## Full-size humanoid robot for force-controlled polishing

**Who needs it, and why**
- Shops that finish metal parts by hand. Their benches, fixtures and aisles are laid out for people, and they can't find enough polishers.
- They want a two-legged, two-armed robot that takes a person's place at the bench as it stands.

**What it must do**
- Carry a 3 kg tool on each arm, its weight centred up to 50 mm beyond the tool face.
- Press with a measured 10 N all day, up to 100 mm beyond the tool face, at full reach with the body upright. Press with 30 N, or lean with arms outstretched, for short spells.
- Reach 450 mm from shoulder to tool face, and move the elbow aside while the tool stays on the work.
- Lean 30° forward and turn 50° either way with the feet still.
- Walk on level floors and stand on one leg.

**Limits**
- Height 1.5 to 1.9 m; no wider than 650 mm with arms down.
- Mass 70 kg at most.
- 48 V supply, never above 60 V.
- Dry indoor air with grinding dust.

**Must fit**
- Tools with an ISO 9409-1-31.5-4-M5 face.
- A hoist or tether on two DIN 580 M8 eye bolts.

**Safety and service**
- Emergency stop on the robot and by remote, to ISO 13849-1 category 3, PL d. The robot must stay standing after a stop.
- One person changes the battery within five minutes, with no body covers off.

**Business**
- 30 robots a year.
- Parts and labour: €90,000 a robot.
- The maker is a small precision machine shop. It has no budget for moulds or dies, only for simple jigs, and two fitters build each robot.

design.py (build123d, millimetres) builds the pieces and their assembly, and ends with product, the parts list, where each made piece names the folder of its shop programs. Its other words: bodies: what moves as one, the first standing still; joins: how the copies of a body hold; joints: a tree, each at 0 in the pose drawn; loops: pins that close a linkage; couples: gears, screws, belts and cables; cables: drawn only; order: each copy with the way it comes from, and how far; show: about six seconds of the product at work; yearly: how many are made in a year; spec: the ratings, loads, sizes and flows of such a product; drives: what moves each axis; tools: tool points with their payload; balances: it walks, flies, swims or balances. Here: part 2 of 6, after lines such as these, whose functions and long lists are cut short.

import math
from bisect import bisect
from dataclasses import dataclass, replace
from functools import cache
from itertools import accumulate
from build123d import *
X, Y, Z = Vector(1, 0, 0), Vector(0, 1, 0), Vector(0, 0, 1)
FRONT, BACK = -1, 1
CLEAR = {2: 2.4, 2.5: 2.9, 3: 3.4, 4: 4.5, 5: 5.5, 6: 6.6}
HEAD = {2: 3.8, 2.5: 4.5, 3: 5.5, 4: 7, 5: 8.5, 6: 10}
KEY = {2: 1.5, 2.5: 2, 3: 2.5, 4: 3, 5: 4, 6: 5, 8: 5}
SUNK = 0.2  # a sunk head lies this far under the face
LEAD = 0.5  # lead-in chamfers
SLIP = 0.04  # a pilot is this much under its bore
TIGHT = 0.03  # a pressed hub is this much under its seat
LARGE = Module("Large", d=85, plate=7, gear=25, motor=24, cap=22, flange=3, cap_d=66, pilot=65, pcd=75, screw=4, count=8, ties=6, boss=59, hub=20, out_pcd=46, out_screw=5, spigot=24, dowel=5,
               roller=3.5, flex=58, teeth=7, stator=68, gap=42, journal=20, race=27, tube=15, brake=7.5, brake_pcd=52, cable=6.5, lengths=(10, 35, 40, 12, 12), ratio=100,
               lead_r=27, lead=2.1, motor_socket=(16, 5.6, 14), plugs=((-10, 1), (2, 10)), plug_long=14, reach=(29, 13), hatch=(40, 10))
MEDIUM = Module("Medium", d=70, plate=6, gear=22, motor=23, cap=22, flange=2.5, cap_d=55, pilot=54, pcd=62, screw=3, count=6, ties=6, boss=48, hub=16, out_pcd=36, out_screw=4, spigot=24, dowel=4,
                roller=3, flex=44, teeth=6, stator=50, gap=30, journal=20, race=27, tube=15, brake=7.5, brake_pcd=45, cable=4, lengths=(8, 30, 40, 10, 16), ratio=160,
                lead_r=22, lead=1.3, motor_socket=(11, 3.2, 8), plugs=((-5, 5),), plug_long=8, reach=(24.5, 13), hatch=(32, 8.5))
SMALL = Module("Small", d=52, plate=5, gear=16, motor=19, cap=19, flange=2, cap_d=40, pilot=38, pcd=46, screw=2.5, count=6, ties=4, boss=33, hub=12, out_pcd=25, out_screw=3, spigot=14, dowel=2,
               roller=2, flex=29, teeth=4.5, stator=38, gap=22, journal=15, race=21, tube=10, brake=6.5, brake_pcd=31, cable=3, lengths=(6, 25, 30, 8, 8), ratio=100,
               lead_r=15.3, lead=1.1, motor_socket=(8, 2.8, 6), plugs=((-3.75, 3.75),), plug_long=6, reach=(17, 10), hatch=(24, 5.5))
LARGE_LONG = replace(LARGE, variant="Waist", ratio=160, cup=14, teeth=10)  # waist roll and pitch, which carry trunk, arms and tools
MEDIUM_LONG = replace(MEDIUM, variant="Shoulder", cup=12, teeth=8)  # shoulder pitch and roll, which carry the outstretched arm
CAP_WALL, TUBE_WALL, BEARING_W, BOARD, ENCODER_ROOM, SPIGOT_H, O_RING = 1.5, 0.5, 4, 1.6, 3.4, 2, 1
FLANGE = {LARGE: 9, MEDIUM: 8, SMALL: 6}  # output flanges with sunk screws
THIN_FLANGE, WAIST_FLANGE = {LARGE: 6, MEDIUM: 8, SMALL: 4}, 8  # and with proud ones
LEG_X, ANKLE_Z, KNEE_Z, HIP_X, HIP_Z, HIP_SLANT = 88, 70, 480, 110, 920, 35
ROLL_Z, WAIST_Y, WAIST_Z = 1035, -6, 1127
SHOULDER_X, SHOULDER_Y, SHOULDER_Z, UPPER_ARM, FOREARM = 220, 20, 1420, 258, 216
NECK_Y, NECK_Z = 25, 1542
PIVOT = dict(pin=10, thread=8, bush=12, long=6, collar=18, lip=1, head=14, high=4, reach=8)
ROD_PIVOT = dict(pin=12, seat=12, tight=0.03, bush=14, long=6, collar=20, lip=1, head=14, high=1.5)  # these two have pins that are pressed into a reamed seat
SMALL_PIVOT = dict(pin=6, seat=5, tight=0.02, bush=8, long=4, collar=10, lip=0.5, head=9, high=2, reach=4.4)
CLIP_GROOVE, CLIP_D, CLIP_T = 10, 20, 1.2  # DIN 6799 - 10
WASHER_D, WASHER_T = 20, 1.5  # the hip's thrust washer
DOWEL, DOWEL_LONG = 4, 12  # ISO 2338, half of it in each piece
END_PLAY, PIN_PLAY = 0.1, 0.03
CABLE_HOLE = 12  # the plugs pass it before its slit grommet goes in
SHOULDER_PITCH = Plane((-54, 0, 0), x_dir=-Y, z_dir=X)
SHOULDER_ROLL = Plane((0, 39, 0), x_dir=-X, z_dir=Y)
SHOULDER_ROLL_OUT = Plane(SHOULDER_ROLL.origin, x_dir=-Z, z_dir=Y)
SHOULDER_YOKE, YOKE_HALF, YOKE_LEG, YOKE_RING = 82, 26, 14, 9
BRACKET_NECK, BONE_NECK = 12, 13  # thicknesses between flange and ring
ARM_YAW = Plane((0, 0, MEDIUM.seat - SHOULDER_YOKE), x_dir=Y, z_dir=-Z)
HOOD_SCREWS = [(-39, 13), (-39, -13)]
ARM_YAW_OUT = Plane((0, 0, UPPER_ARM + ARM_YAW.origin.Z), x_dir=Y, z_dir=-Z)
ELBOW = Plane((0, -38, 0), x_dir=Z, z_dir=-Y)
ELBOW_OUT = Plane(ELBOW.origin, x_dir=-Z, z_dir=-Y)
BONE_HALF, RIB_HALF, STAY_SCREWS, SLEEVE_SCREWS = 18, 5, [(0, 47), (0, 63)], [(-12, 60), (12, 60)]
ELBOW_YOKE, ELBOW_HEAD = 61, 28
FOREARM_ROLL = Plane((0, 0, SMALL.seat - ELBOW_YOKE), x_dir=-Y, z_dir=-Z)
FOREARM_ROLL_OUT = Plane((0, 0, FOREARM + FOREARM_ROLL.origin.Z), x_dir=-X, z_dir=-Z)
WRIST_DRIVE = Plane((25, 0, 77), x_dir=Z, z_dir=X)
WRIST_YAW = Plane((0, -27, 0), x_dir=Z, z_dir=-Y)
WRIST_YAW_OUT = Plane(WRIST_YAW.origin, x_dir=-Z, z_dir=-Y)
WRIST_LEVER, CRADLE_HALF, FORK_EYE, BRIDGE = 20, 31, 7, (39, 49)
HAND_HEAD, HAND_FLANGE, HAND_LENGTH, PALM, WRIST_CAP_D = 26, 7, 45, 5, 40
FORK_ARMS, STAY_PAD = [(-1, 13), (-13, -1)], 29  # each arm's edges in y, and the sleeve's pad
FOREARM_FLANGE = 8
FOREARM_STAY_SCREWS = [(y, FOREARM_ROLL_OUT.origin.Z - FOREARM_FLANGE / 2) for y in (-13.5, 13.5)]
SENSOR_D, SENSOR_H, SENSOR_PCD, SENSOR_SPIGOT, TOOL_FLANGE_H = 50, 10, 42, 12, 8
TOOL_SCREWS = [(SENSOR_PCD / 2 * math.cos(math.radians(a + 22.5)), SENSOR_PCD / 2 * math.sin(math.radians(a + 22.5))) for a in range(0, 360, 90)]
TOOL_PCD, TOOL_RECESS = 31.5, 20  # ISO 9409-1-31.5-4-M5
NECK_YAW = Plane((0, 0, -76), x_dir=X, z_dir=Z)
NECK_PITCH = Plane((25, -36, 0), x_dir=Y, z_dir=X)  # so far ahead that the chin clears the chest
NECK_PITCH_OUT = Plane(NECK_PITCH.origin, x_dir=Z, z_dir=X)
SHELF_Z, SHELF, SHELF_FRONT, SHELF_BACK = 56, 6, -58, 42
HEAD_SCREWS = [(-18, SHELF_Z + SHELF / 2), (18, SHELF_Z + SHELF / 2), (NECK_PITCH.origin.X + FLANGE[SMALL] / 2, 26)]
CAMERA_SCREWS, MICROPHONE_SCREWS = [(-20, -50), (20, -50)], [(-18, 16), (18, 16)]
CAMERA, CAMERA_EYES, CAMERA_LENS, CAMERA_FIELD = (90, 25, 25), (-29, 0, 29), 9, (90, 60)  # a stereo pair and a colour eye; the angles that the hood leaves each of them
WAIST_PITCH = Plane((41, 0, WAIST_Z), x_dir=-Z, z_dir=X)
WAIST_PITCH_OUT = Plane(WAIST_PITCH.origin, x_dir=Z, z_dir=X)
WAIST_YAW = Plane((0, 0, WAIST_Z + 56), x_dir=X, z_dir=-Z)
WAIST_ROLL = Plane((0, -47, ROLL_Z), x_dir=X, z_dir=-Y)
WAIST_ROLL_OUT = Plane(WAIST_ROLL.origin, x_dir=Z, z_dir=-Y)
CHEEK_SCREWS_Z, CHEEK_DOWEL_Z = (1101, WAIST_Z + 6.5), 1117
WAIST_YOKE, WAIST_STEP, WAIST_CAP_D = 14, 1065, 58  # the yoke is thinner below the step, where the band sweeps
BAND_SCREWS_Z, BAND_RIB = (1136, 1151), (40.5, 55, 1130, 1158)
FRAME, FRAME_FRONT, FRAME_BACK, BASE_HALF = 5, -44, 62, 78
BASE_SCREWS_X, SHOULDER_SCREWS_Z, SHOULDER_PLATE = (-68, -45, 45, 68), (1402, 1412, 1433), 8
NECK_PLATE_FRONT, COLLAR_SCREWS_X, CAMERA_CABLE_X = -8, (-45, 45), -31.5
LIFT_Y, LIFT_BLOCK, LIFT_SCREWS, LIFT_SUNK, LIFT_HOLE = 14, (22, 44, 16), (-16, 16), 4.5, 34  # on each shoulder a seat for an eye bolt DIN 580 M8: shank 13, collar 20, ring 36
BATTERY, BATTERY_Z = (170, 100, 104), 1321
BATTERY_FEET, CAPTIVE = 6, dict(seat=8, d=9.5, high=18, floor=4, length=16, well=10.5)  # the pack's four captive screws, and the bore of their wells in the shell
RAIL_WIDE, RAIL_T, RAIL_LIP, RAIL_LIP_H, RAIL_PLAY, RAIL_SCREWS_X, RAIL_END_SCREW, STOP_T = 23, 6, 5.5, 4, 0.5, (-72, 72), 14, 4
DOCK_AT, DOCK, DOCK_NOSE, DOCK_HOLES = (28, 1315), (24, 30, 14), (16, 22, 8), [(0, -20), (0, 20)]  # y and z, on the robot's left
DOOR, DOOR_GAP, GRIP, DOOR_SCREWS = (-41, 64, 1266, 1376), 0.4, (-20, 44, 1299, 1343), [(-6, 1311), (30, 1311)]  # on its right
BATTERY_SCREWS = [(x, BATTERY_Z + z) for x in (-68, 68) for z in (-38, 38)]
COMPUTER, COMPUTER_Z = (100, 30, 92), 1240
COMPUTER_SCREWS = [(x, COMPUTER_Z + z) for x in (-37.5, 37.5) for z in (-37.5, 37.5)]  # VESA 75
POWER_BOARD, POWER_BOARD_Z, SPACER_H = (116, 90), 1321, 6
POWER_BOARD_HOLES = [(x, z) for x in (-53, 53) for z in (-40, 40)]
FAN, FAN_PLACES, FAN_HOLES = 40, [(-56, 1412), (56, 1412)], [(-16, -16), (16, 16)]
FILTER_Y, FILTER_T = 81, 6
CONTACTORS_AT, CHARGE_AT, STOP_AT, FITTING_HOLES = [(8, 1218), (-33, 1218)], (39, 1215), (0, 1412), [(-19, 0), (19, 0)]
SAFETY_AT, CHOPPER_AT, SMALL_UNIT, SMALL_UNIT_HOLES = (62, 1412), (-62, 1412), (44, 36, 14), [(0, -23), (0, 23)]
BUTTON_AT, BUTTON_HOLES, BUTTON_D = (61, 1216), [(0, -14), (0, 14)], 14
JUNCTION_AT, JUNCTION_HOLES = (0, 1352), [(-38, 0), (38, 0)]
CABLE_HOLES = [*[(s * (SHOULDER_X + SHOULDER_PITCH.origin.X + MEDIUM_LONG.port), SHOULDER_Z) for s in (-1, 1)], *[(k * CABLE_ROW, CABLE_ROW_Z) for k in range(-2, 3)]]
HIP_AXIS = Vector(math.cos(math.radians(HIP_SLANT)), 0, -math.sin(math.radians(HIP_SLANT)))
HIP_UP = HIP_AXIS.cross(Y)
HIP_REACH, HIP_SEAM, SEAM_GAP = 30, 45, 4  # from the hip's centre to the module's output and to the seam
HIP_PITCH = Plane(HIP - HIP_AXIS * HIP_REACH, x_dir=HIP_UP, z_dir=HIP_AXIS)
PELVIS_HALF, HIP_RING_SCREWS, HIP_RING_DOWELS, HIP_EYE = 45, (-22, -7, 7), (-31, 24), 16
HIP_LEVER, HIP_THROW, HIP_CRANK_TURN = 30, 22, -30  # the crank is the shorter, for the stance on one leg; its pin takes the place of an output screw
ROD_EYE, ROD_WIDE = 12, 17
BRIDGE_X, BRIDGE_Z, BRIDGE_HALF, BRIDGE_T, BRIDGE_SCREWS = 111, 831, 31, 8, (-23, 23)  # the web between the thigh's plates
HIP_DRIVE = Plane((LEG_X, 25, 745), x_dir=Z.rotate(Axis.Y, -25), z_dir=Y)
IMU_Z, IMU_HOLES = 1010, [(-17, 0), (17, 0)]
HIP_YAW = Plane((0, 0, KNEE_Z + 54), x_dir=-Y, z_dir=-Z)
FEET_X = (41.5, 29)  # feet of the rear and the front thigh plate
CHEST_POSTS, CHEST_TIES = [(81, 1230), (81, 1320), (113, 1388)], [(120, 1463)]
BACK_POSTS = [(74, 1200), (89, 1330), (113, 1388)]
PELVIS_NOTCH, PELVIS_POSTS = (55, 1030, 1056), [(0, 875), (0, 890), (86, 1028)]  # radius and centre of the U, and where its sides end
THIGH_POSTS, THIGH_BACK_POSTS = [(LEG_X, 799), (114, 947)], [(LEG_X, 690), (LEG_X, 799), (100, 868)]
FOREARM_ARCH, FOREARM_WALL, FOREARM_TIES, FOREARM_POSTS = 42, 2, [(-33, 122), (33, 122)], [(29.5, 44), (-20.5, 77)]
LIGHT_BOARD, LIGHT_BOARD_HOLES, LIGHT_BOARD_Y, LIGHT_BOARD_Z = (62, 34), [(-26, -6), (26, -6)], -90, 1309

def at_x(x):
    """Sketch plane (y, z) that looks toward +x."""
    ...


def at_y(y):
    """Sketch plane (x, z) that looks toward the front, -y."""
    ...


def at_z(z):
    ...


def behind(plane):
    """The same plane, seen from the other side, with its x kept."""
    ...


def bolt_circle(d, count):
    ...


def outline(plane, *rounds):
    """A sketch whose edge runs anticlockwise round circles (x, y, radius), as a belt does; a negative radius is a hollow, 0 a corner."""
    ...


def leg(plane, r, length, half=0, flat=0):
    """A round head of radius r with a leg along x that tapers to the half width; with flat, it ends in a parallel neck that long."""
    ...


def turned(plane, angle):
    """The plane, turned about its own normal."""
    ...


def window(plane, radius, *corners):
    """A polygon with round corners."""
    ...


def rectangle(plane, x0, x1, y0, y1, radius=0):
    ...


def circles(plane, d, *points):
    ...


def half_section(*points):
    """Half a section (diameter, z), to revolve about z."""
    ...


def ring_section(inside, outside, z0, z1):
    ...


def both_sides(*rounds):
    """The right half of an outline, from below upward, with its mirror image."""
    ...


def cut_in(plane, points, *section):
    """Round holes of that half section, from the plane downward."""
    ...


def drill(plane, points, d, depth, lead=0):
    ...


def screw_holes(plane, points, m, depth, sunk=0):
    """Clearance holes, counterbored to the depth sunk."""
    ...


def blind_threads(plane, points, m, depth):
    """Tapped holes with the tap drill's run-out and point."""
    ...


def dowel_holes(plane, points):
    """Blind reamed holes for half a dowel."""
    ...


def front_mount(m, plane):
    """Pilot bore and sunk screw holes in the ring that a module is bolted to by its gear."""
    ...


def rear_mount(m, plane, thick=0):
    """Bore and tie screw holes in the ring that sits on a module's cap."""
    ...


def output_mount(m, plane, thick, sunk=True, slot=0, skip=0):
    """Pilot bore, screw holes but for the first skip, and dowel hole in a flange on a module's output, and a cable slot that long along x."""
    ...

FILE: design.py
def make_shoulder_screw(p, length=0):
    """Low-head shoulder screw; its shoulder bears at z = 0."""
    top, pin, head = length or p["lip"] + p["long"] + END_PLAY, p["pin"] - SLIP, p["head"]
    with BuildPart() as part:
        revolve(half_section((0, -p["reach"]), (p["thread"], -p["reach"]), (p["thread"], 0), (pin, 0), (pin, top), (head, top), (head, top + p["high"]), (0, top + p["high"])), Axis.Z)
        with BuildSketch(at_z(top + p["high"])):
            RegularPolygon(KEY[p["thread"]] / 2, 6, major_radius=False)
        extrude(amount=-0.8 * p["high"], mode=Mode.SUBTRACT)
    return part.part


def make_dowel():
    """ISO 2338 parallel pin, m6."""
    with BuildPart() as part:
        revolve(half_section((0, 0), (DOWEL - 0.8, 0), (DOWEL, 0.4), (DOWEL, DOWEL_LONG - 0.4), (DOWEL - 0.8, DOWEL_LONG), (0, DOWEL_LONG)), Axis.Z)
    return part.part


def make_e_clip():
    """DIN 6799; it opens toward +x."""
    with BuildPart() as part:
        revolve(ring_section(CLIP_GROOVE, CLIP_D, 0, CLIP_T), Axis.Z)
        extrude(window(Plane.XY, 0, (0, -0.45 * CLIP_GROOVE), (CLIP_D, -0.45 * CLIP_GROOVE), (CLIP_D, 0.45 * CLIP_GROOVE), (0, 0.45 * CLIP_GROOVE)), CLIP_T, mode=Mode.SUBTRACT)
    return part.part


def make_thrust_washer():
    with BuildPart() as part:
        revolve(ring_section(PIVOT["pin"] + 0.1, WASHER_D, 0, WASHER_T), Axis.Z)
    return part.part


# ---------------------------------------------------------------- Arms

def make_shoulder_bracket():
    """From the pitch module's output to the ring that holds the roll module."""
    m, half, x, back = MEDIUM, MEDIUM.disc + 1.5, SHOULDER_PITCH.origin.X, at_y(SHOULDER_ROLL.origin.Y - 1)
    with BuildPart() as part:
        extrude(rectangle(back, x, -m.d / 4, -half, half), BRACKET_NECK)
        extrude(circles(back, m.d + 1), BRACKET_NECK, mode=Mode.SUBTRACT)
        extrude(leg(SHOULDER_ROLL.offset(m.face), m.ring, -x, half), m.plate)
        extrude(leg(turned(SHOULDER_PITCH, 180), half, SHOULDER_ROLL.origin.Y - 1), THIN_FLANGE[m])
        output_mount(m, SHOULDER_PITCH, THIN_FLANGE[m], sunk=False)
        front_mount(m, SHOULDER_ROLL)
        blind_threads(behind(back), seen(BACK, HOOD_SCREWS), 3, 6.5)
    return part.part


def make_shoulder_yoke():
    """From the roll module's output to the ring on the yaw module's cap; the whole arm bends its leg."""
    m = MEDIUM
    with BuildPart() as part:
        extrude(leg(SHOULDER_ROLL_OUT, YOKE_HALF, SHOULDER_YOKE), YOKE_LEG)
        extrude(leg(ARM_YAW.offset(m.seat), m.ring, SHOULDER_ROLL.origin.Y + YOKE_LEG, YOKE_HALF, YOKE_LEG + 1), -YOKE_RING)
        output_mount(m, SHOULDER_ROLL_OUT, YOKE_LEG, slot=SHOULDER_YOKE - YOKE_RING - 2)
        rear_mount(m, ARM_YAW, YOKE_RING)
    return part.part


def make_upper_arm_bone():
    """From the yaw module's output to the elbow's front ring; a post on its thick neck carries the stay."""
    m, top, front, stay = MEDIUM, ARM_YAW_OUT.origin.Z, ELBOW.origin.Y + 1, ELBOW.origin.Y - MEDIUM.seat
    with BuildPart() as part:
        extrude(leg(ELBOW.offset(m.face), m.ring + 2, top, m.disc, top - 44), m.plate)
        extrude(leg(turned(ARM_YAW_OUT, 180), m.disc, -front), THIN_FLANGE[m])
        extrude(rectangle(at_y(front), -m.disc, m.disc, STAY_SCREWS[0][1] - 7, top), -BONE_NECK)
        extrude(rectangle(at_y(front), -RIB_HALF, RIB_HALF, STAY_SCREWS[0][1] - 7, STAY_SCREWS[1][1] + 7, 3), front - stay)
        output_mount(m, ARM_YAW_OUT, THIN_FLANGE[m], sunk=False)
        front_mount(m, ELBOW)
        blind_threads(behind(at_y(stay)), [(x, -z) for x, z in STAY_SCREWS], 5, 12)
    return part.part


def make_elbow_stay():
    """The elbow's rear ring."""
    m, plane = MEDIUM, at_y(ELBOW.origin.Y - MEDIUM.seat)
    with BuildPart() as part:
        extrude(leg(ELBOW.offset(m.seat), m.ring + 2, STAY_SCREWS[1][1] + 7, BONE_HALF, 22), -m.plate)
        rear_mount(m, ELBOW)
        screw_holes(plane, STAY_SCREWS, 5, m.plate)
        drill(plane, SLEEVE_SCREWS, 3, m.plate)
    return part.part


def make_elbow_yoke():
    """From the elbow's output to the ring on the forearm roll module's cap; the cable lies in its slot."""
    m = MEDIUM
    with BuildPart() as part:
        extrude(leg(ELBOW_OUT, ELBOW_HEAD, ELBOW_YOKE), FLANGE[m])
        extrude(leg(FOREARM_ROLL.offset(SMALL.seat), ELBOW_HEAD, FLANGE[m] - ELBOW.origin.Y), -SMALL.plate)
        extrude(outline(ELBOW_OUT.offset(FLANGE[m]), (0, 0, ELBOW_HEAD - 4.5), (ELBOW_YOKE - 22, 0, 15)), -1, mode=Mode.SUBTRACT)
        output_mount(m, ELBOW_OUT, FLANGE[m], slot=ELBOW_YOKE - SMALL.plate - 4)
        rear_mount(SMALL, FOREARM_ROLL)
    return part.part


def fork_arm(side, x, y0, y1):
    """One arm of the wrist's fork: a bridge out from the ring at x, and an eye with its bush seat."""
    p = SMALL_PIVOT
    inside = CRADLE_HALF + p["lip"]
    outer = at_x(side * (inside + p["long"]))
    extrude(rectangle(outer, y0, y1, *BRIDGE), side * (abs(x) - inside - p["long"]))
    right = [(y1, 14, 0)] if y1 > FORK_EYE else [(y1 + 5, 14, -5)]
    left = [(y0, 14, 0)] if y0 < -FORK_EYE else [(y0 - 5, 14, -5)]
    extrude(outline(outer, (0, 0, FORK_EYE), *right, (y1, BRIDGE[1], 0), (y0, BRIDGE[1], 0), *left), -side * p["long"])
    drill(Plane((side * inside, 0, 0), z_dir=X * -side), [(0, 0)], p["bush"], p["long"], 0.3)


def make_forearm_frame():
    """From the roll module's output past the wrist pitch module to the fork's first arm; the stay is screwed to its flange's end."""
    m, top, x, z, (y0, y1) = SMALL, FOREARM_ROLL_OUT.origin.Z, WRIST_DRIVE.origin.X + SMALL.face, WRIST_DRIVE.origin.Z, FORK_ARMS[0]
    end, neck = WRIST_DRIVE.origin.X + m.seat, top - FOREARM_FLANGE - 1
    with BuildPart() as part:
        extrude(outline(at_x(x), (y1, BRIDGE[0], 0), (0, z, m.ring), (m.disc, neck, 0), (m.disc, top, 0), (-m.disc, top, 0), (-m.disc, neck, 0), (0, z, m.ring), (y0, BRIDGE[0], 0)), m.plate)
        extrude(rectangle(at_z(top), end, x + m.plate, -m.disc, m.disc), -FOREARM_FLANGE)
        fork_arm(1, x, y0, y1)
        output_mount(m, FOREARM_ROLL_OUT, FOREARM_FLANGE, slot=m.disc + 4)
        blind_threads(behind(at_x(end)), seen(BACK, FOREARM_STAY_SCREWS), 4, 8.5)
        front_mount(m, WRIST_DRIVE)
        blind_threads(behind(at_y(y1)), [(FOREARM_POSTS[0][0], -FOREARM_POSTS[0][1])], 3, 6)
    return part.part


def make_forearm_stay():
    """The wrist pitch module's rear ring and the fork's second arm. It closes the frame to a box; the cable lies in its notch."""
    m, x, z, (y0, y1) = SMALL, WRIST_DRIVE.origin.X + SMALL.seat, WRIST_DRIVE.origin.Z, FORK_ARMS[1]
    top, notch = FOREARM_ROLL_OUT.origin.Z, 4.5
    with BuildPart() as part:
        extrude(outline(at_x(x), (y1, BRIDGE[0], 0), (STAY_PAD - 8, z - 14, 8), (STAY_PAD - 8, z + 14, 8), (m.disc - 3, top - 3, 3), (3 - m.disc, top - 3, 3), (0, z, m.ring), (y0, BRIDGE[0], 0)), -m.plate)
        extrude(outline(at_x(x), (0, top - 3, notch), (0, top + notch, notch)), -m.plate, mode=Mode.SUBTRACT)
        screw_holes(at_x(x), FOREARM_STAY_SCREWS, 4, m.plate)
        fork_arm(-1, x, y0, y1)
        rear_mount(m, WRIST_DRIVE)
        blind_threads(behind(at_y(STAY_PAD)), [(FOREARM_POSTS[1][0], -FOREARM_POSTS[1][1])], 3, 6)
    return part.part


def crank(m, radius, eye, turn=0):
    """A lever on a module's output; with turn, the screws are turned so that its eye takes the first one's place."""
    extrude(outline(Plane.XY, (0, 0, m.disc - 1), (radius, 0, eye)), FLANGE[m])
    output_mount(m, turned(Plane.XY, turn), FLANGE[m], skip=bool(turn))


def make_wrist_crank():
    with BuildPart() as part:
        crank(SMALL, WRIST_LEVER, 6)
        drill(at_z(FLANGE[SMALL]), [(WRIST_LEVER, 0)], SMALL_PIVOT["seat"], FLANGE[SMALL])
    return part.part


def wrist_pin_section():
    """Pressed seat, journal and head; the journal's shoulder bears at z = 0."""
    p, edge = SMALL_PIVOT, 0.3
    seat, journal, neck = p["seat"] + p["tight"], p["pin"] - PIN_PLAY, p["lip"] + p["long"] + END_PLAY
    return [(0, -p["reach"]), (seat - 2 * edge, -p["reach"]), (seat, edge - p["reach"]), (seat, 0), (journal, 0), (journal, neck), (p["head"], neck), (p["head"], neck + p["high"]), (0, neck + p["high"])]


def make_wrist_pin():
    with BuildPart() as part:
        revolve(half_section(*wrist_pin_section()), Axis.Z)
    return part.part


def make_wrist_link():
    """Hollowed on one side, to pass the fork's eye."""
    p, length = SMALL_PIVOT, WRIST_DRIVE.origin.Z
    with BuildPart() as part:
        extrude(outline(Plane.XY, (0, 0, 6.5), (length, 0, 6.5), (length - 11, 7.5, -6), (11, 7.5, -6)), p["long"])
        drill(behind(Plane.XY), [(0, 0), (length, 0)], p["bush"], p["long"], 0.3)
    return part.part


def make_wrist_cradle():
    """Holds the wrist yaw module and swings in the fork."""
    m, front, inside, seat = SMALL, WRIST_YAW.origin.Y + 1, SMALL.d / 2 + 0.5, SMALL_PIVOT["seat"]
    lug = CRADLE_HALF - inside
    with BuildPart() as part:
        extrude(outline(at_y(front), (CRADLE_HALF, -FORK_EYE, 0), (CRADLE_HALF, FORK_EYE, 0), (0, 0, m.ring + 1), (-CRADLE_HALF, FORK_EYE, 0), (-CRADLE_HALF, -FORK_EYE, 0), (0, 0, m.ring + 1)), -m.plate)
        for side in (1, -1):
            extrude(rectangle(at_y(front), *sorted((side * inside, side * CRADLE_HALF)), -FORK_EYE, FORK_EYE), front - FORK_EYE)
        front_mount(m, WRIST_YAW)
        cut_in(at_x(CRADLE_HALF), [(-WRIST_LEVER, 0)], (seat, 0), (seat, -lug), (0, -lug - 0.3 * seat))
        for x in (CRADLE_HALF, -inside):
            drill(at_x(x), [(0, 0)], seat, lug)
    return part.part


def make_hand_bracket():
    """From the wrist yaw module's output to the plate that carries the force sensor."""
    palm = Plane((0, 0, -HAND_LENGTH), x_dir=-Y, z_dir=Z)
    with BuildPart() as part:
        extrude(leg(WRIST_YAW_OUT, HAND_HEAD, HAND_LENGTH), HAND_FLANGE)
        extrude(leg(palm, HAND_HEAD, HAND_FLANGE - WRIST_YAW.origin.Y), PALM)
        output_mount(SMALL, WRIST_YAW_OUT, HAND_FLANGE, slot=HAND_LENGTH - PALM - 2)
        screw_holes(palm.offset(PALM), bolt_circle(SENSOR_PCD, 4), 3, PALM)
        drill(behind(palm), [(0, 0)], SENSOR_SPIGOT, PALM, LEAD)
    return part.part


def make_wrist_cap():
    """Covers the screws of the hand bracket; it is stuck on with tape, and peels off."""
    with BuildPart() as part:
        extrude(circles(Plane.XY, WRIST_CAP_D), 1)
        drill(at_z(1), [(0, 0)], 9, 1)
    return part.part


def make_force_sensor():
    """Six-axis sensor; its tool side lies at z = 0, its spigot and socket look up."""
    with BuildPart() as part:
        revolve(half_section((0, 0), (SENSOR_D, 0), (SENSOR_D, 4), (SENSOR_D - 2, 4), (SENSOR_D - 2, 5), (SENSOR_D, 5), (SENSOR_D, SENSOR_H), (SENSOR_SPIGOT - SLIP, SENSOR_H), (SENSOR_SPIGOT - SLIP, SENSOR_H + 1.5), (0, SENSOR_H + 1.5)), Axis.Z)
        extrude(circles(Plane.XY, TOOL_RECESS - SLIP), -1.5)
        drill(at_z(SENSOR_H), bolt_circle(SENSOR_PCD, 4), 3, 6.5)
        drill(behind(Plane.XY), TOOL_SCREWS, 3, 6.5)
    return part.part


TOOL_FLANGE_SECTION = [(TOOL_RECESS + 1, 0), (SENSOR_D - 2, 0), (SENSOR_D, -1), (SENSOR_D, LEAD - TOOL_FLANGE_H), (SENSOR_D - 1, -TOOL_FLANGE_H), (TOOL_RECESS + 1, -TOOL_FLANGE_H), (TOOL_RECESS, LEAD - TOOL_FLANGE_H), (TOOL_RECESS, -LEAD)]
TOOL_DOWEL = (TOOL_PCD / 2, 0)


def make_tool_flange():
    """ISO 9409-1-31.5-4-M5; its tool face lies at z = 0 and looks up."""
    with BuildPart() as part:
        revolve(half_section(*TOOL_FLANGE_SECTION), Axis.Z)
        drill(Plane.XY, bolt_circle(TOOL_PCD, 4), 5, TOOL_FLANGE_H)
        screw_holes(Plane.XY, TOOL_SCREWS, 3, TOOL_FLANGE_H, 3 + SUNK)
        drill(Plane.XY, [TOOL_DOWEL], 5, TOOL_FLANGE_H)
    return part.part


# ---------------------------------------------------------------- Neck, trunk and waist

def mirrored(points):
    return [*points, *[(-x, z) for x, z in points if x]]


def truss(plane, half, z0, z1, count, rib=7):
    """Triangular windows in a row, alternately upright and hanging."""
    step = 2 * half / (count + 1)
    gap = rib * math.hypot(step, z1 - z0) / (z1 - z0) / 2
    for k in range(count):
        x, (base, tip) = -half + (k + 1) * step, (z0, z1) if k % 2 == 0 else (z1, z0)
        corners = [(x - step + gap, base), (x + step - gap, base), (x, tip + (base - tip) * gap / step)]
        extrude(window(plane, 4.5, *corners[::1 if base < tip else -1]), 20, both=True, mode=Mode.SUBTRACT)


def make_neck_bracket():
    """From the turning module's output up through the collar to the ring that holds the nodding module."""
    m, (x, y, _), foot = SMALL, NECK_PITCH.origin, NECK_YAW.origin.Z
    with BuildPart() as part:
        extrude(outline(at_x(x + m.face), (-m.disc, foot, 0), (m.disc, foot, 0), (m.disc - 12, -40, 12), (y, 0, m.ring), (-m.disc - 10, -39, -10)), m.plate)
        extrude(leg(NECK_YAW, m.disc, NECK_PITCH.origin.X - 1), THIN_FLANGE[m])
        output_mount(m, turned(NECK_YAW, 180), THIN_FLANGE[m], sunk=False)
        front_mount(m, NECK_PITCH)
    return part.part


def make_head_frame():
    """From the nodding module's output to the shelf for camera and microphones."""
    m, (x, y, _), top = SMALL, NECK_PITCH.origin, SHELF_Z + SHELF
    with BuildPart() as part:
        extrude(outline(at_x(x), (y, 0, m.disc), (SHELF_BACK, HEAD_SCREWS[2][1] - 6, 0), (SHELF_BACK, top, 0), (SHELF_FRONT, top, 0), (SHELF_FRONT, SHELF_Z, 0)), FLANGE[m])
        extrude(rectangle(at_z(SHELF_Z), -x - FLANGE[m], x + FLANGE[m], SHELF_FRONT, SHELF_BACK), SHELF)
        extrude(window(at_x(x), 5.5, (-18, 16), (-6, 8), (28, 25), (28, 49), (-18, 49)), FLANGE[m], mode=Mode.SUBTRACT)
        extrude(rectangle(at_z(SHELF_Z), -23, 19, -36, 4, 6), SHELF, mode=Mode.SUBTRACT)
        output_mount(m, NECK_PITCH_OUT, FLANGE[m])
        screw_holes(at_z(top), CAMERA_SCREWS + MICROPHONE_SCREWS, 3, SHELF)
        blind_threads(behind(at_y(SHELF_BACK)), [(x, -z) for x, z in HEAD_SCREWS], 3, 7)
    return part.part


def neck_drive():
    return Plane(Vector(0, NECK_Y, NECK_Z) + NECK_YAW.origin, x_dir=X, z_dir=Z)


def shoulder_drive(s):
    """The pitch module's place in the trunk; its first socket looks back."""
    return Plane((s * (SHOULDER_X + SHOULDER_PITCH.origin.X), SHOULDER_Y, SHOULDER_Z), x_dir=Y, z_dir=X * s)


SHOULDER_PLATE_X = shoulder_drive(1).origin.X + MEDIUM_LONG.seat - SHOULDER_PLATE / 2
NECK_PLATE_Z = neck_drive().origin.Z + SMALL.face
BASE_Z = WAIST_YAW.origin.Z + 1
NECK_PLATE_SCREWS = [(s * SHOULDER_PLATE_X, LIFT_Y + y) for s in (1, -1) for y in LIFT_SCREWS]
RAIL_LEVELS = {1: BATTERY_Z - BATTERY[2] / 2, -1: BATTERY_Z + BATTERY[2] / 2 + RAIL_PLAY}  # the faces that look up and down
RAIL_SCREWS = [(x, z - up * RAIL_T / 2) for x in RAIL_SCREWS_X for up, z in RAIL_LEVELS.items()]
STOP_SCREWS = [(y, z - up * RAIL_T / 2) for y in (FRAME_FRONT + RAIL_END_SCREW, FRAME_BACK - RAIL_END_SCREW) for up, z in RAIL_LEVELS.items()]
FRAME_SCREWS = [(x, BASE_Z + LARGE.plate / 2) for x in BASE_SCREWS_X] + mirrored([(SHOULDER_PLATE_X, z) for z in SHOULDER_SCREWS_Z])


def make_neck_plate():
    """Ties the shoulder plates together and holds the neck's yaw module; the camera's cable and its plug pass the slot."""
    m, half, plane, back = SMALL, SHOULDER_PLATE_X + LIFT_BLOCK[0] / 2, at_z(NECK_PLATE_Z), NECK_Y + SMALL.ring + 1
    with BuildPart() as part:
        extrude(rectangle(plane, -half, half, NECK_PLATE_FRONT, back, 3), m.plate)
        for side in (1, -1):
            extrude(rectangle(plane, *sorted((side * 56, side * 82)), NECK_PLATE_FRONT + 10, back - 9, 6), m.plate, mode=Mode.SUBTRACT)
        extrude(outline(plane, (CAMERA_CABLE_X, NECK_Y - 4, 4.5), (CAMERA_CABLE_X, NECK_Y + 4, 4.5)), m.plate, mode=Mode.SUBTRACT)
        front_mount(m, neck_drive())
        screw_holes(plane.offset(m.plate), NECK_PLATE_SCREWS, 4, m.plate)
        drill(plane.offset(m.plate), [(x, NECK_Y) for x in COLLAR_SCREWS_X], 3, m.plate)
    return part.part


def make_lifting_block():
    """Screwed through the neck plate into a shoulder plate; the eye bolt for hoist and tether seats with its whole collar."""
    wide, long, high = LIFT_BLOCK
    end = long / 2 - LIFT_SCREWS[1]
    with BuildPart() as part:
        extrude(outline(Plane.XY, (0, LIFT_SCREWS[0], end), (0, 0, wide / 2), (0, LIFT_SCREWS[1], end), (0, 0, wide / 2)), high)
        screw_holes(at_z(high), [(0, y) for y in LIFT_SCREWS], 4, high, LIFT_SUNK)
        drill(at_z(high), [(0, 0)], 8, high)
    return part.part


def make_lifting_plug():
    """Shuts the hole in the chest while no eye bolt is in."""
    with BuildPart() as part:
        revolve(half_section((0, -8), (8, -8), (8, 0), (LIFT_HOLE - 1, 0), (LIFT_HOLE - 1, 1.5), (LIFT_HOLE - 14, 4.5), (0, 4.5)), Axis.Z)
        with BuildSketch(at_z(4.5)):
            RegularPolygon(KEY[8] / 2, 6, major_radius=False)
        extrude(amount=-3.5, mode=Mode.SUBTRACT)
    return part.part


def make_shoulder_plate():
    """Holds a shoulder pitch module by its cap; it fits either side, with its middle at x = 0."""
    m, low, high, drive = MEDIUM, SHOULDER_Z - 40, NECK_PLATE_Z, Plane((SHOULDER_PLATE / 2 - MEDIUM.seat, SHOULDER_Y, SHOULDER_Z), x_dir=Y, z_dir=X)
    plane = at_x(-SHOULDER_PLATE / 2)
    with BuildPart() as part:
        extrude(window(plane, 2, (FRAME_FRONT, low + 14), (-14, low), (FRAME_BACK, low), (FRAME_BACK, high - 14), (FRAME_BACK - 10, high), (-12, high), (FRAME_FRONT, high - 20)), SHOULDER_PLATE)
        extrude(rectangle(plane, FRAME_FRONT + 15, SHOULDER_Y - m.ring, SHOULDER_Z - 20, SHOULDER_Z + 20, 5), SHOULDER_PLATE, mode=Mode.SUBTRACT)
        rear_mount(m, drive, SHOULDER_PLATE)
        drill(behind(drive.offset(m.seat - SHOULDER_PLATE)), [(0, 0)], m.cap_d, 1, LEAD)
        blind_threads(at_y(FRAME_FRONT), [(0, z) for z in SHOULDER_SCREWS_Z], 4, 8.5)
        blind_threads(behind(at_y(FRAME_BACK)), [(0, -z) for z in SHOULDER_SCREWS_Z], 4, 8.5)
        blind_threads(at_z(high), [(0, LIFT_Y + y) for y in LIFT_SCREWS], 4, 9.5)
    return part.part


def trunk_frame(plane, waist, posts):
    """The outline and the holes that front and back frame share."""
    extrude(outline(plane, *both_sides((waist - 8, BASE_Z + 4, 8), (waist + 150, 1270, -150), (108, 1388, 10), (105, 1434, 12))), FRAME)
    screw_holes(plane.offset(FRAME), FRAME_SCREWS, 4, FRAME)
    drill(plane.offset(FRAME), RAIL_SCREWS, 3.6, FRAME)  # coarse clearance, to set the rails parallel
    drill(plane.offset(FRAME), mirrored(posts), 3, FRAME)


def around(centre, holes):
    return [(centre[0] + x, centre[1] + z) for x, z in holes]


def make_front_frame():
    plane = at_y(FRAME_FRONT)
    with BuildPart() as part:
        trunk_frame(plane, 87, CHEST_POSTS)
        extrude(rectangle(plane, -38, 38, BASE_Z - 10, BASE_Z, 3), FRAME, mode=Mode.SUBTRACT)  # the waist's bracket swings through here
        for half, z0, z1, count in ((76, 1210, 1270, 3), (78, 1286, 1344, 3)):
            truss(plane, half, z0, z1, count)
        extrude(rectangle(plane, -36, 36, 1382, 1436, 8), FRAME, mode=Mode.SUBTRACT)
        screw_holes(plane.offset(FRAME), COMPUTER_SCREWS, 4, FRAME)
        drill(plane.offset(FRAME), around(JUNCTION_AT, JUNCTION_HOLES) + around(SAFETY_AT, SMALL_UNIT_HOLES) + around(CHOPPER_AT, SMALL_UNIT_HOLES), 3, FRAME)
    return part.part


def make_back_frame():
    plane = at_y(FRAME_BACK + FRAME)
    face = plane.offset(FRAME)
    with BuildPart() as part:
        trunk_frame(plane, 82, BACK_POSTS)
        truss(plane, 76, 1292, 1350, 3)
        extrude(rectangle(plane, -66, 66, 1242, 1271, 5), FRAME, mode=Mode.SUBTRACT)
        drill(face, FAN_PLACES, FAN - 3, FRAME)
        drill(face, CABLE_HOLES, CABLE_HOLE, FRAME)
        drill(face, BATTERY_SCREWS, CAPTIVE["seat"], FRAME)
        fittings = [p for centre in (*CONTACTORS_AT, CHARGE_AT) for p in around(centre, [hole[::-1] for hole in FITTING_HOLES])] + around(STOP_AT, FITTING_HOLES) + around(BUTTON_AT, BUTTON_HOLES)
        drill(face, fittings + [p for centre in FAN_PLACES for p in around(centre, FAN_HOLES)] + around((0, POWER_BOARD_Z), POWER_BOARD_HOLES), 3, FRAME)
    return part.part


def make_battery_rail():
    """One of four in which the pack slides. Its back lies on a frame at y = 0, its ledge at z = 0; its lip has a lead-in at each end."""
    half = BATTERY[0] / 2
    with BuildPart() as part:
        extrude(rectangle(Plane.XY, -half, half, 0, RAIL_WIDE), -RAIL_T)
        extrude(window(Plane.XY, 0, *both_sides((half, 0), (half, RAIL_LIP - 2), (half - 6, RAIL_LIP))), RAIL_LIP_H)
        blind_threads(at_y(0), [(x, -RAIL_T / 2) for x in RAIL_SCREWS_X], 3, 6.5)
        for side in (1, -1):
            blind_threads(Plane((side * half, RAIL_END_SCREW, -RAIL_T / 2), z_dir=X * side), [(0, 0)], 3, 7.5)
    return part.part


def make_battery_stop():
    """Across the rails' left ends; it carries the dock."""
    plane, (y, z), (wide, high, _) = at_x(BATTERY[0] / 2), DOCK_AT, DOCK_NOSE
    (y0, z0), (y1, z1), face = min(STOP_SCREWS), max(STOP_SCREWS), plane.offset(STOP_T)
    with BuildPart() as part:
        extrude(rectangle(plane, y0 - 6, y1 + 6, z0 - 6, z1 + 6, 5), STOP_T)
        extrude(rectangle(plane, y0 + 4, y - 20, z0 + 8, z1 - 8, 6), STOP_T, mode=Mode.SUBTRACT)
        extrude(rectangle(plane, y - wide / 2 - 0.5, y + wide / 2 + 0.5, z - high / 2 - 0.5, z + high / 2 + 0.5, 3), STOP_T, mode=Mode.SUBTRACT)
        screw_holes(face, STOP_SCREWS, 3, STOP_T)
        drill(face, around(DOCK_AT, DOCK_HOLES), 3, STOP_T)
    return part.part

def make_trunk_base():
    """Holds the waist's yaw module between the two frames."""
    m, plane, z = LARGE, at_z(BASE_Z), BASE_Z + LARGE.plate / 2
    with BuildPart() as part:
        extrude(rectangle(plane, -BASE_HALF, BASE_HALF, FRAME_FRONT, FRAME_BACK, 3), m.plate)
        for side in (1, -1):
            extrude(rectangle(plane, *sorted((side * 49, side * (BASE_HALF - 7))), FRAME_FRONT + 16, FRAME_BACK - 16, 6), m.plate, mode=Mode.SUBTRACT)
        front_mount(m, WAIST_YAW)
        blind_threads(at_y(FRAME_FRONT), [(x, z) for x in BASE_SCREWS_X], 4, 8.5)
        blind_threads(behind(at_y(FRAME_BACK)), [(x, -z) for x in BASE_SCREWS_X], 4, 8.5)
    return part.part


def make_waist_pitch_bracket():
    """From the pitch module's output to the yaw module's output."""
    m, r, reach, x = LARGE, LARGE.disc - 0.5, WAIST_YAW.origin.Z - WAIST_Z, WAIST_PITCH.origin.X + FLANGE[LARGE]
    with BuildPart() as part:
        extrude(leg(WAIST_PITCH_OUT, r, reach), FLANGE[m])
        extrude(leg(WAIST_YAW, r, x), WAIST_FLANGE)
        output_mount(m, WAIST_PITCH_OUT, FLANGE[m], slot=reach + 5)
        output_mount(m, WAIST_YAW, WAIST_FLANGE, sunk=False, slot=x + 5)
        blind_threads(behind(at_y(r)), [(x - FLANGE[m] / 2, -z) for z in BAND_SCREWS_Z], 3, 6.5)
    return part.part


CHEEKS_X = (WAIST_PITCH.origin.X + LARGE.face + LARGE.plate / 2, WAIST_PITCH.origin.X + LARGE_LONG.seat - LARGE.plate / 2)


def cheek(x):
    m, y, (z0, z1) = LARGE, WAIST_ROLL.origin.Y, CHEEK_SCREWS_Z
    extrude(outline(at_x(x - m.plate / 2), (y, z1 + 6, 0), (y, z0 - 6, 0), (0, WAIST_Z, m.ring)), m.plate)
    blind_threads(at_y(y), [(x, z) for z in CHEEK_SCREWS_Z], 5, 9)
    dowel_holes(at_y(y), [(x, CHEEK_DOWEL_Z)])


def make_waist_gear_cheek():
    with BuildPart() as part:
        cheek(CHEEKS_X[0])
        front_mount(LARGE, WAIST_PITCH)
    return part.part


def make_waist_cap_cheek():
    with BuildPart() as part:
        cheek(CHEEKS_X[1])
        rear_mount(LARGE_LONG, WAIST_PITCH)
    return part.part


def make_waist_yoke():
    """The round-ended Y on the waist's roll module."""
    m, plane, half, (z0, z1) = LARGE, at_y(WAIST_ROLL.origin.Y), CHEEKS_X[0] + 6, CHEEK_SCREWS_Z
    face = plane.offset(WAIST_YOKE)
    with BuildPart() as part:
        extrude(outline(plane, *both_sides((0, ROLL_Z, m.disc + 0.5), (half + 7, 1067, -22), (half - 8, z0, 8), (half - 6, z1, 6))), WAIST_YOKE)
        extrude(rectangle(face, -half, half, ROLL_Z - m.d / 2, WAIST_STEP), FLANGE[m] - WAIST_YOKE, mode=Mode.SUBTRACT)
        extrude(rectangle(plane, -11, 11, 1094, z1 - 6, 7), WAIST_YOKE, mode=Mode.SUBTRACT)
        output_mount(m, WAIST_ROLL_OUT, FLANGE[m])
        screw_holes(face, [(x, z) for x in CHEEKS_X for z in CHEEK_SCREWS_Z], 5, WAIST_YOKE, WAIST_YOKE - FLANGE[m] + 5 + SUNK)
        drill(face, [(x, CHEEK_DOWEL_Z) for x in CHEEKS_X], DOWEL, WAIST_YOKE)
    return part.part


def make_waist_cap():
    """Covers the screws in the yoke's round end; it is stuck on with tape, and peels off."""
    with BuildPart() as part:
        extrude(circles(Plane.XY, WAIST_CAP_D), 1)
    return part.part


# ---------------------------------------------------------------- Bought electrics; each stands on z = 0

def box_unit(size, holes, m, depth, radius=3):
    """A cased unit with threads in its underside."""
    extrude(rectangle(Plane.XY, -size[0] / 2, size[0] / 2, -size[1] / 2, size[1] / 2, radius), size[2])
    drill(behind(Plane.XY), [(x, -y) for x, y in holes], m, depth)


BATTERY_HOLES, COMPUTER_HOLES = around((0, -BATTERY_Z), BATTERY_SCREWS), around((0, -COMPUTER_Z), COMPUTER_SCREWS)


def on_pack(y, z):
    """A place on one of the pack's ends, as the pack's own y and z."""
    return z - BATTERY_Z, FRAME_BACK - y


def make_battery():
    """A closed pack on four feet, with its protection board inside, a sunk socket in one end and two threads in the other."""
    (wide, deep, high), case, (y, z), (across, up, sunk) = BATTERY, at_z(BATTERY_FEET), on_pack(*DOCK_AT), DOCK_NOSE
    with BuildPart() as part:
        extrude(rectangle(case, -wide / 2, wide / 2, -high / 2, high / 2, 6), deep - BATTERY_FEET)
        extrude(circles(Plane.XY, 12, *BATTERY_HOLES), BATTERY_FEET)
        extrude(rectangle(at_x(wide / 2), y - up / 2 - 0.2, y + up / 2 + 0.2, z - across / 2 - 0.2, z + across / 2 + 0.2, 3), -sunk - 0.5, mode=Mode.SUBTRACT)
        drill(at_x(6 - wide / 2), [on_pack(*p) for p in DOOR_SCREWS], 3, 6)
        drill(behind(Plane.XY), BATTERY_HOLES, 4, 9)
    return part.part


def make_battery_dock():
    """Its nose reaches through the stop into the pack."""
    across, up, sunk = DOCK_NOSE
    with BuildPart() as part:
        eared(*DOCK, DOCK_HOLES)
        extrude(rectangle(Plane.XY, -across / 2, across / 2, -up / 2, up / 2, 3), -STOP_T - sunk)
    return part.part


def make_captive_housing():
    """Pressed into the back frame, whose face lies at z = 0. Its spring draws the loosened screw back clear of the pack, and its lip keeps it."""
    c = CAPTIVE
    with BuildPart() as part:
        revolve(half_section((CLEAR[4], 0.5 - FRAME), (c["seat"] - 0.6, 0.5 - FRAME), (c["seat"] + TIGHT, 0.8 - FRAME), (c["seat"] + TIGHT, 0), (c["d"], 0), (c["d"], c["high"]), (HEAD[4] - 1.5, c["high"]), (HEAD[4] - 1.5, c["high"] - 1),
                             (HEAD[4] + 0.5, c["high"] - 1), (HEAD[4] + 0.5, c["floor"]), (CLEAR[4], c["floor"])), Axis.Z)
    return part.part


def make_computer():
    """Embedded computer with a finned lid."""
    with BuildPart() as part:
        box_unit((COMPUTER[0], COMPUTER[2], COMPUTER[1] - 8), COMPUTER_HOLES, 4, 9)
        for x in range(-40, 41, 8):
            extrude(rectangle(at_z(COMPUTER[1] - 8), x - 1, x + 1, 5 - COMPUTER[2] / 2, COMPUTER[2] / 2 - 5), 8)
    return part.part


def eared(width, depth, high, holes):
    """A body between two mounting ears."""
    extrude(outline(Plane.XY, (*holes[0], 5), (*holes[1], 5)), 3)
    extrude(rectangle(Plane.XY, -width / 2, width / 2, -depth / 2, depth / 2, 3), high)
    screw_holes(at_z(3), holes, 3, 3)


def make_contactor():
    with BuildPart() as part:
        eared(30, 36, 22, FITTING_HOLES)
    return part.part


def make_safety_controller():
    """With the stub of its pendant's aerial."""
    with BuildPart() as part:
        eared(*SMALL_UNIT, SMALL_UNIT_HOLES)
        extrude(circles(at_y(SMALL_UNIT[1] / 2), 5, (14, SMALL_UNIT[2] / 2)), -12)
    return part.part


def make_brake_chopper():
    """Switch and resistor in one aluminium case; the frame is its heat sink."""
    with BuildPart() as part:
        eared(*SMALL_UNIT, SMALL_UNIT_HOLES)
    return part.part


def make_ethercat_junction():
    with BuildPart() as part:
        eared(66, 34, 16, JUNCTION_HOLES)
    return part.part


def make_inertial_sensor():
    with BuildPart() as part:
        eared(26, 24, 11, IMU_HOLES)
    return part.part


def make_stop_button():
    """Mushroom button, with an opening contact for each of the two channels."""
    with BuildPart() as part:
        eared(28, 28, 22, FITTING_HOLES)
        revolve(half_section((0, 22), (20, 22), (20, 36), (29, 36), (29, 42), (22, 46), (0, 47)), Axis.Z)
    return part.part


def make_power_button():
    with BuildPart() as part:
        eared(18, 18, 12, BUTTON_HOLES)
        revolve(half_section((0, 12), (BUTTON_D, 12), (BUTTON_D, 24), (BUTTON_D - 2, 25), (0, 25)), Axis.Z)
    return part.part


def make_charge_socket():
    with BuildPart() as part:
        eared(24, 22, 12, FITTING_HOLES)
        revolve(ring_section(14, 18, 12, 26), Axis.Z)
    return part.part


def make_fan():
    with BuildPart() as part:
        extrude(rectangle(Plane.XY, -FAN / 2, FAN / 2, -FAN / 2, FAN / 2, 3), 10)
        drill(at_z(10), [(0, 0)], FAN - 2, 10)
        extrude(circles(Plane.XY, 20), 9)
        for k in range(7):
            extrude(rectangle(turned(at_z(2), k * 360 / 7), 8, FAN / 2 - 0.5, -1.5, 1.5), 6)
        screw_holes(at_z(10), [(x, y) for x in (-16, 16) for y in (-16, 16)], 3, 10)
    return part.part


def make_fan_filter():
    """As it sits in its duct."""
    with BuildPart() as part:
        extrude(rectangle(Plane.XY, -FAN / 2 - 0.5, FAN / 2 + 0.5, -FAN / 2 - 0.5, FAN / 2 + 0.5, 3), FILTER_T)
    return part.part


def make_depth_camera():
    wide, deep, high = CAMERA
    with BuildPart() as part:
        extrude(outline(at_y(deep / 2), *[(s * (wide - high) / 2, high / 2, high / 2) for s in (-1, 1)]), deep)
        drill(at_y(-deep / 2), [(x, high / 2) for x in CAMERA_EYES], CAMERA_LENS, 1)
        drill(behind(Plane.XY), [(x, 0) for x, _ in CAMERA_SCREWS], 3, 6)
    return part.part


def make_microphone_array():
    with BuildPart() as part:
        box_unit((52, 20, 9), [(x, 0) for x, _ in MICROPHONE_SCREWS], 3, 6)
    return part.part


def make_board_spacer():
    with BuildPart() as part:
        revolve(ring_section(3.2, 6, 0, SPACER_H), Axis.Z)
    return part.part


def make_power_board():
    with BuildPart() as part:
        extrude(rectangle(Plane.XY, -POWER_BOARD[0] / 2, POWER_BOARD[0] / 2, -POWER_BOARD[1] / 2, POWER_BOARD[1] / 2), BOARD)
        drill(at_z(BOARD), POWER_BOARD_HOLES, 3.2, BOARD)
    return part.part


def make_light_board():
    with BuildPart() as part:
        extrude(rectangle(Plane.XY, -LIGHT_BOARD[0] / 2, LIGHT_BOARD[0] / 2, -LIGHT_BOARD[1] / 2, LIGHT_BOARD[1] / 2), BOARD)
        drill(at_z(BOARD), LIGHT_BOARD_HOLES, 3.2, BOARD)
    return part.part


# ---------------------------------------------------------------- Pelvis and legs

HIP_RING_MIDDLE = HIP_PITCH.offset(LARGE.face + LARGE.plate / 2).origin
HIP_RING_HOLES, HIP_RING_PINS = ([((HIP_RING_MIDDLE + HIP_UP * u).X, (HIP_RING_MIDDLE + HIP_UP * u).Z) for u in row] for row in (HIP_RING_SCREWS, HIP_RING_DOWELS))


def pelvis_plate(plane, thick, *top):
    """A plate across the ends of both hip rings, with lugs for the shell and a bay for each thigh's head."""
    (_, crotch), _, wing = PELVIS_POSTS
    extrude(outline(plane, *both_sides((0, crotch, 7), (32, 886, -22), (*HIP_RING_PINS[0], 6), (*HIP_RING_PINS[1], 5), (81, 984, -19), (*wing, 7), *top)), thick)
    extrude(window(plane, 7, (-36, 928), (36, 928), (0, 976)), thick, mode=Mode.SUBTRACT)
    screw_holes(plane.offset(thick), mirrored(HIP_RING_HOLES), 4, thick)
    drill(plane.offset(thick), mirrored(HIP_RING_PINS), DOWEL, thick)
    drill(plane.offset(thick), mirrored(PELVIS_POSTS), 3, thick)


def make_pelvis_front_plate():
    m = LARGE
    with BuildPart() as part:
        pelvis_plate(at_y(-PELVIS_HALF), m.plate, (64, 1062, -22), (0, ROLL_Z, m.ring))
        front_mount(m, Plane(Pos(0, WAIST_Y, 0) * WAIST_ROLL.location))
    return part.part


def make_pelvis_back_plate():
    plane = at_y(PELVIS_HALF + LARGE.plate)
    with BuildPart() as part:
        pelvis_plate(plane, LARGE.plate)
        for side in (1, -1):
            extrude(rectangle(plane, *sorted((side * 28, side * 52)), 992, 1024, 7), LARGE.plate, mode=Mode.SUBTRACT)
        drill(plane.offset(LARGE.plate), around((0, IMU_Z), IMU_HOLES), 3, LARGE.plate)
    return part.part


def make_hip_ring():
    """Holds a hip pitch module between the pelvis plates; drawn in the module's frame."""
    m, low, high, z = LARGE, HIP_RING_DOWELS[0] - 5, HIP_RING_DOWELS[1] + 4, LARGE.face + LARGE.plate / 2
    with BuildPart() as part:
        extrude(outline(at_z(m.face), (high, -PELVIS_HALF, 0), (0, 0, m.ring), (high, PELVIS_HALF, 0), (low, PELVIS_HALF, 0), (0, 0, m.ring), (low, -PELVIS_HALF, 0)), m.plate)
        front_mount(m, Plane.XY)
        blind_threads(at_y(-PELVIS_HALF), [(x, z) for x in HIP_RING_SCREWS], 4, 6.5)
        blind_threads(behind(at_y(PELVIS_HALF)), [(x, -z) for x in HIP_RING_SCREWS], 4, 6.5)
        for side in (FRONT, BACK):
            dowel_holes(outward(side, side * PELVIS_HALF), seen(side, [(x, z) for x in HIP_RING_DOWELS]))
    return part.part


EAR_Y = HIP_DRIVE.origin.Y
THIGH_REAR_Y, THIGH_FRONT_Y = EAR_Y + LARGE.face + LARGE.plate, EAR_Y + LARGE.seat  # the rear faces of the thigh's plates
THIGH_FOOT_Z = HIP_YAW.origin.Z - LARGE.seat + LARGE.plate
THIGH_FEET = [(s * x, y - LARGE.plate / 2) for x, y in zip(FEET_X, (THIGH_REAR_Y, THIGH_FRONT_Y)) for s in (1, -1)]
SEAT_FRONT = THIGH_FRONT_Y - LARGE.plate / 2 - 6
BRIDGE_HOLES = [(BRIDGE_X, BRIDGE_Z + z) for z in BRIDGE_SCREWS]
ROD_PIN_SUNK = ROD_PIVOT["high"] + SUNK
ROD_PIN_CLIP = ROD_PIVOT["lip"] + ROD_PIVOT["long"] + END_PLAY


def rod_pin_seat(plane, points):
    """A reamed hole for a rod pin, with a recess for its head."""
    p = ROD_PIVOT
    cut_in(plane, points, (p["head"] + 0.5, 0), (p["head"] + 0.5, -ROD_PIN_SUNK), (p["seat"], -ROD_PIN_SUNK), (p["seat"], -FLANGE[LARGE]))


def make_left_hip_link():
    """On the hip pitch module's output, in its frame: two ears, reamed in line for the roll pin's shoulder, one of them with the lever for the rod."""
    m, half, thick, p = LARGE, LARGE.disc - 2, FLANGE[LARGE], PIVOT
    lever = (HIP_LEVER * HIP_UP.X, HIP_REACH + HIP_LEVER * HIP_AXIS.X)
    ears = at_y(-EAR_Y), at_y(EAR_Y + thick)
    with BuildPart() as part:
        extrude(rectangle(Plane.XY, -half, half, -EAR_Y - thick, EAR_Y + thick), thick)
        extrude(outline(ears[0], (-half, 0, 0), (half, 0, 0), (*lever, ROD_EYE - 1), (0, HIP_REACH, 14), (-half, thick, 0)), thick)
        extrude(outline(ears[1], (-half, 0, 0), (half, 0, 0), (half, thick, 0), (0, HIP_REACH, 13), (-half, thick, 0)), thick)
        output_mount(m, turned(Plane.XY, 90), thick)
        drill(ears[0].offset(thick), [(0, HIP_REACH)], p["pin"], thick)
        rod_pin_seat(behind(ears[0]), seen(1, [lever]))
        drill(behind(ears[1]), [(0, -HIP_REACH)], p["pin"], thick, LEAD)
    return part.part


def other_side(part, plane=Plane.YZ):
    with BuildPart() as twin:
        add(part)
        mirror(about=plane, mode=Mode.REPLACE)
    return twin.part


def thigh_plate(y, foot, notch, *top):
    """A plate from the hip's eye past the roll module to two feet on the seat; y is its rear face."""
    m, plane, z = LARGE, at_y(y), HIP_DRIVE.origin.Z
    extrude(outline(plane, (LEG_X - foot - 5, THIGH_FOOT_Z, 0), (LEG_X + foot + 5, THIGH_FOOT_Z, 0), (LEG_X, z, m.ring + 1), (HIP_X, HIP_Z, HIP_EYE), *top, (LEG_X, z, m.ring + 1)), m.plate)
    extrude(rectangle(plane, LEG_X - foot + 6, LEG_X + foot - 6, THIGH_FOOT_Z - 10, notch, 5), m.plate, mode=Mode.SUBTRACT)
    extrude(rectangle(plane, LEG_X - foot + 4, LEG_X + foot - 4, notch + 11, 682, 8), m.plate, mode=Mode.SUBTRACT)
    screw_holes(plane.offset(m.plate), BRIDGE_HOLES, 5, m.plate)
    drill(plane.offset(m.plate), [(BRIDGE_X, BRIDGE_Z)], DOWEL, m.plate)
    drill(behind(plane), [(HIP_X, -HIP_Z)], PIVOT["bush"], m.plate, LEAD)
    blind_threads(behind(at_z(THIGH_FOOT_Z)), [(LEG_X + s * foot, m.plate / 2 - y) for s in (1, -1)], 4, 9.5)


def make_left_thigh_rear_plate():
    with BuildPart() as part:
        thigh_plate(THIGH_REAR_Y, FEET_X[0], THIGH_FOOT_Z + 15)
        front_mount(LARGE, HIP_DRIVE)
        drill(at_y(THIGH_REAR_Y - LARGE.plate), THIGH_BACK_POSTS, 3, LARGE.plate)
    return part.part


def make_left_thigh_front_plate():
    with BuildPart() as part:
        thigh_plate(THIGH_FRONT_Y, FEET_X[1], THIGH_FOOT_Z + 27, (*THIGH_POSTS[1], 5), (HIP_X, HIP_Z, HIP_EYE))
        rear_mount(LARGE, HIP_DRIVE)
        extrude(outline(at_y(THIGH_FRONT_Y), (84, 829, 5.5), (84, 848, 5.5)), LARGE.plate, mode=Mode.SUBTRACT)  # for the hip's cable and its plug
        drill(at_y(THIGH_FRONT_Y - LARGE.plate), THIGH_POSTS, 3, LARGE.plate)
    return part.part


def make_right_hip_link():
    return other_side(make_left_hip_link(), Plane.XZ)


def make_right_thigh_rear_plate():
    return other_side(make_left_thigh_rear_plate())


def make_right_thigh_front_plate():
    return other_side(make_left_thigh_front_plate())


def make_thigh_bridge():
    """Makes a box of the thigh's two plates between roll module and hip, and sets their bushes in line; its middle lies at x = z = 0."""
    ends = {FRONT: THIGH_FRONT_Y, BACK: THIGH_REAR_Y - LARGE.plate}
    with BuildPart() as part:
        extrude(rectangle(at_x(-BRIDGE_T / 2), ends[FRONT], ends[BACK], -BRIDGE_HALF, BRIDGE_HALF, 1), BRIDGE_T)
        extrude(circles(at_x(-BRIDGE_T / 2), 26, (sum(ends.values()) / 2, 0)), BRIDGE_T, mode=Mode.SUBTRACT)
        for side, y in ends.items():
            blind_threads(outward(side, y), [(0, z) for z in BRIDGE_SCREWS], 5, 11)
            dowel_holes(outward(side, y), [(0, 0)])
    return part.part


def make_thigh_seat():
    """Joins the feet of the thigh's plates and holds the yaw module by its cap."""
    m, rear, front, under = LARGE, THIGH_FEET[0], THIGH_FEET[2], at_z(THIGH_FOOT_Z - LARGE.plate)
    with BuildPart() as part:
        extrude(outline(under, (*front, 6), (38, -5, 6), (*rear, 5.5), (0, 0, m.ring), (-rear[0], rear[1], 5.5), (-38, -5, 6), (-front[0], front[1], 6)), m.plate)
        rear_mount(m, HIP_YAW)
        screw_holes(behind(under), [(x, -y) for x, y in THIGH_FEET], 4, m.plate, 4 + SUNK)
        blind_threads(at_y(SEAT_FRONT), [(0, THIGH_FOOT_Z - m.plate / 2)], 3, 6.5)
    return part.part


def make_hip_crank():
    with BuildPart() as part:
        crank(LARGE, HIP_THROW, ROD_EYE, HIP_CRANK_TURN)
        rod_pin_seat(behind(Plane.XY), [(HIP_THROW, 0)])
    return part.part
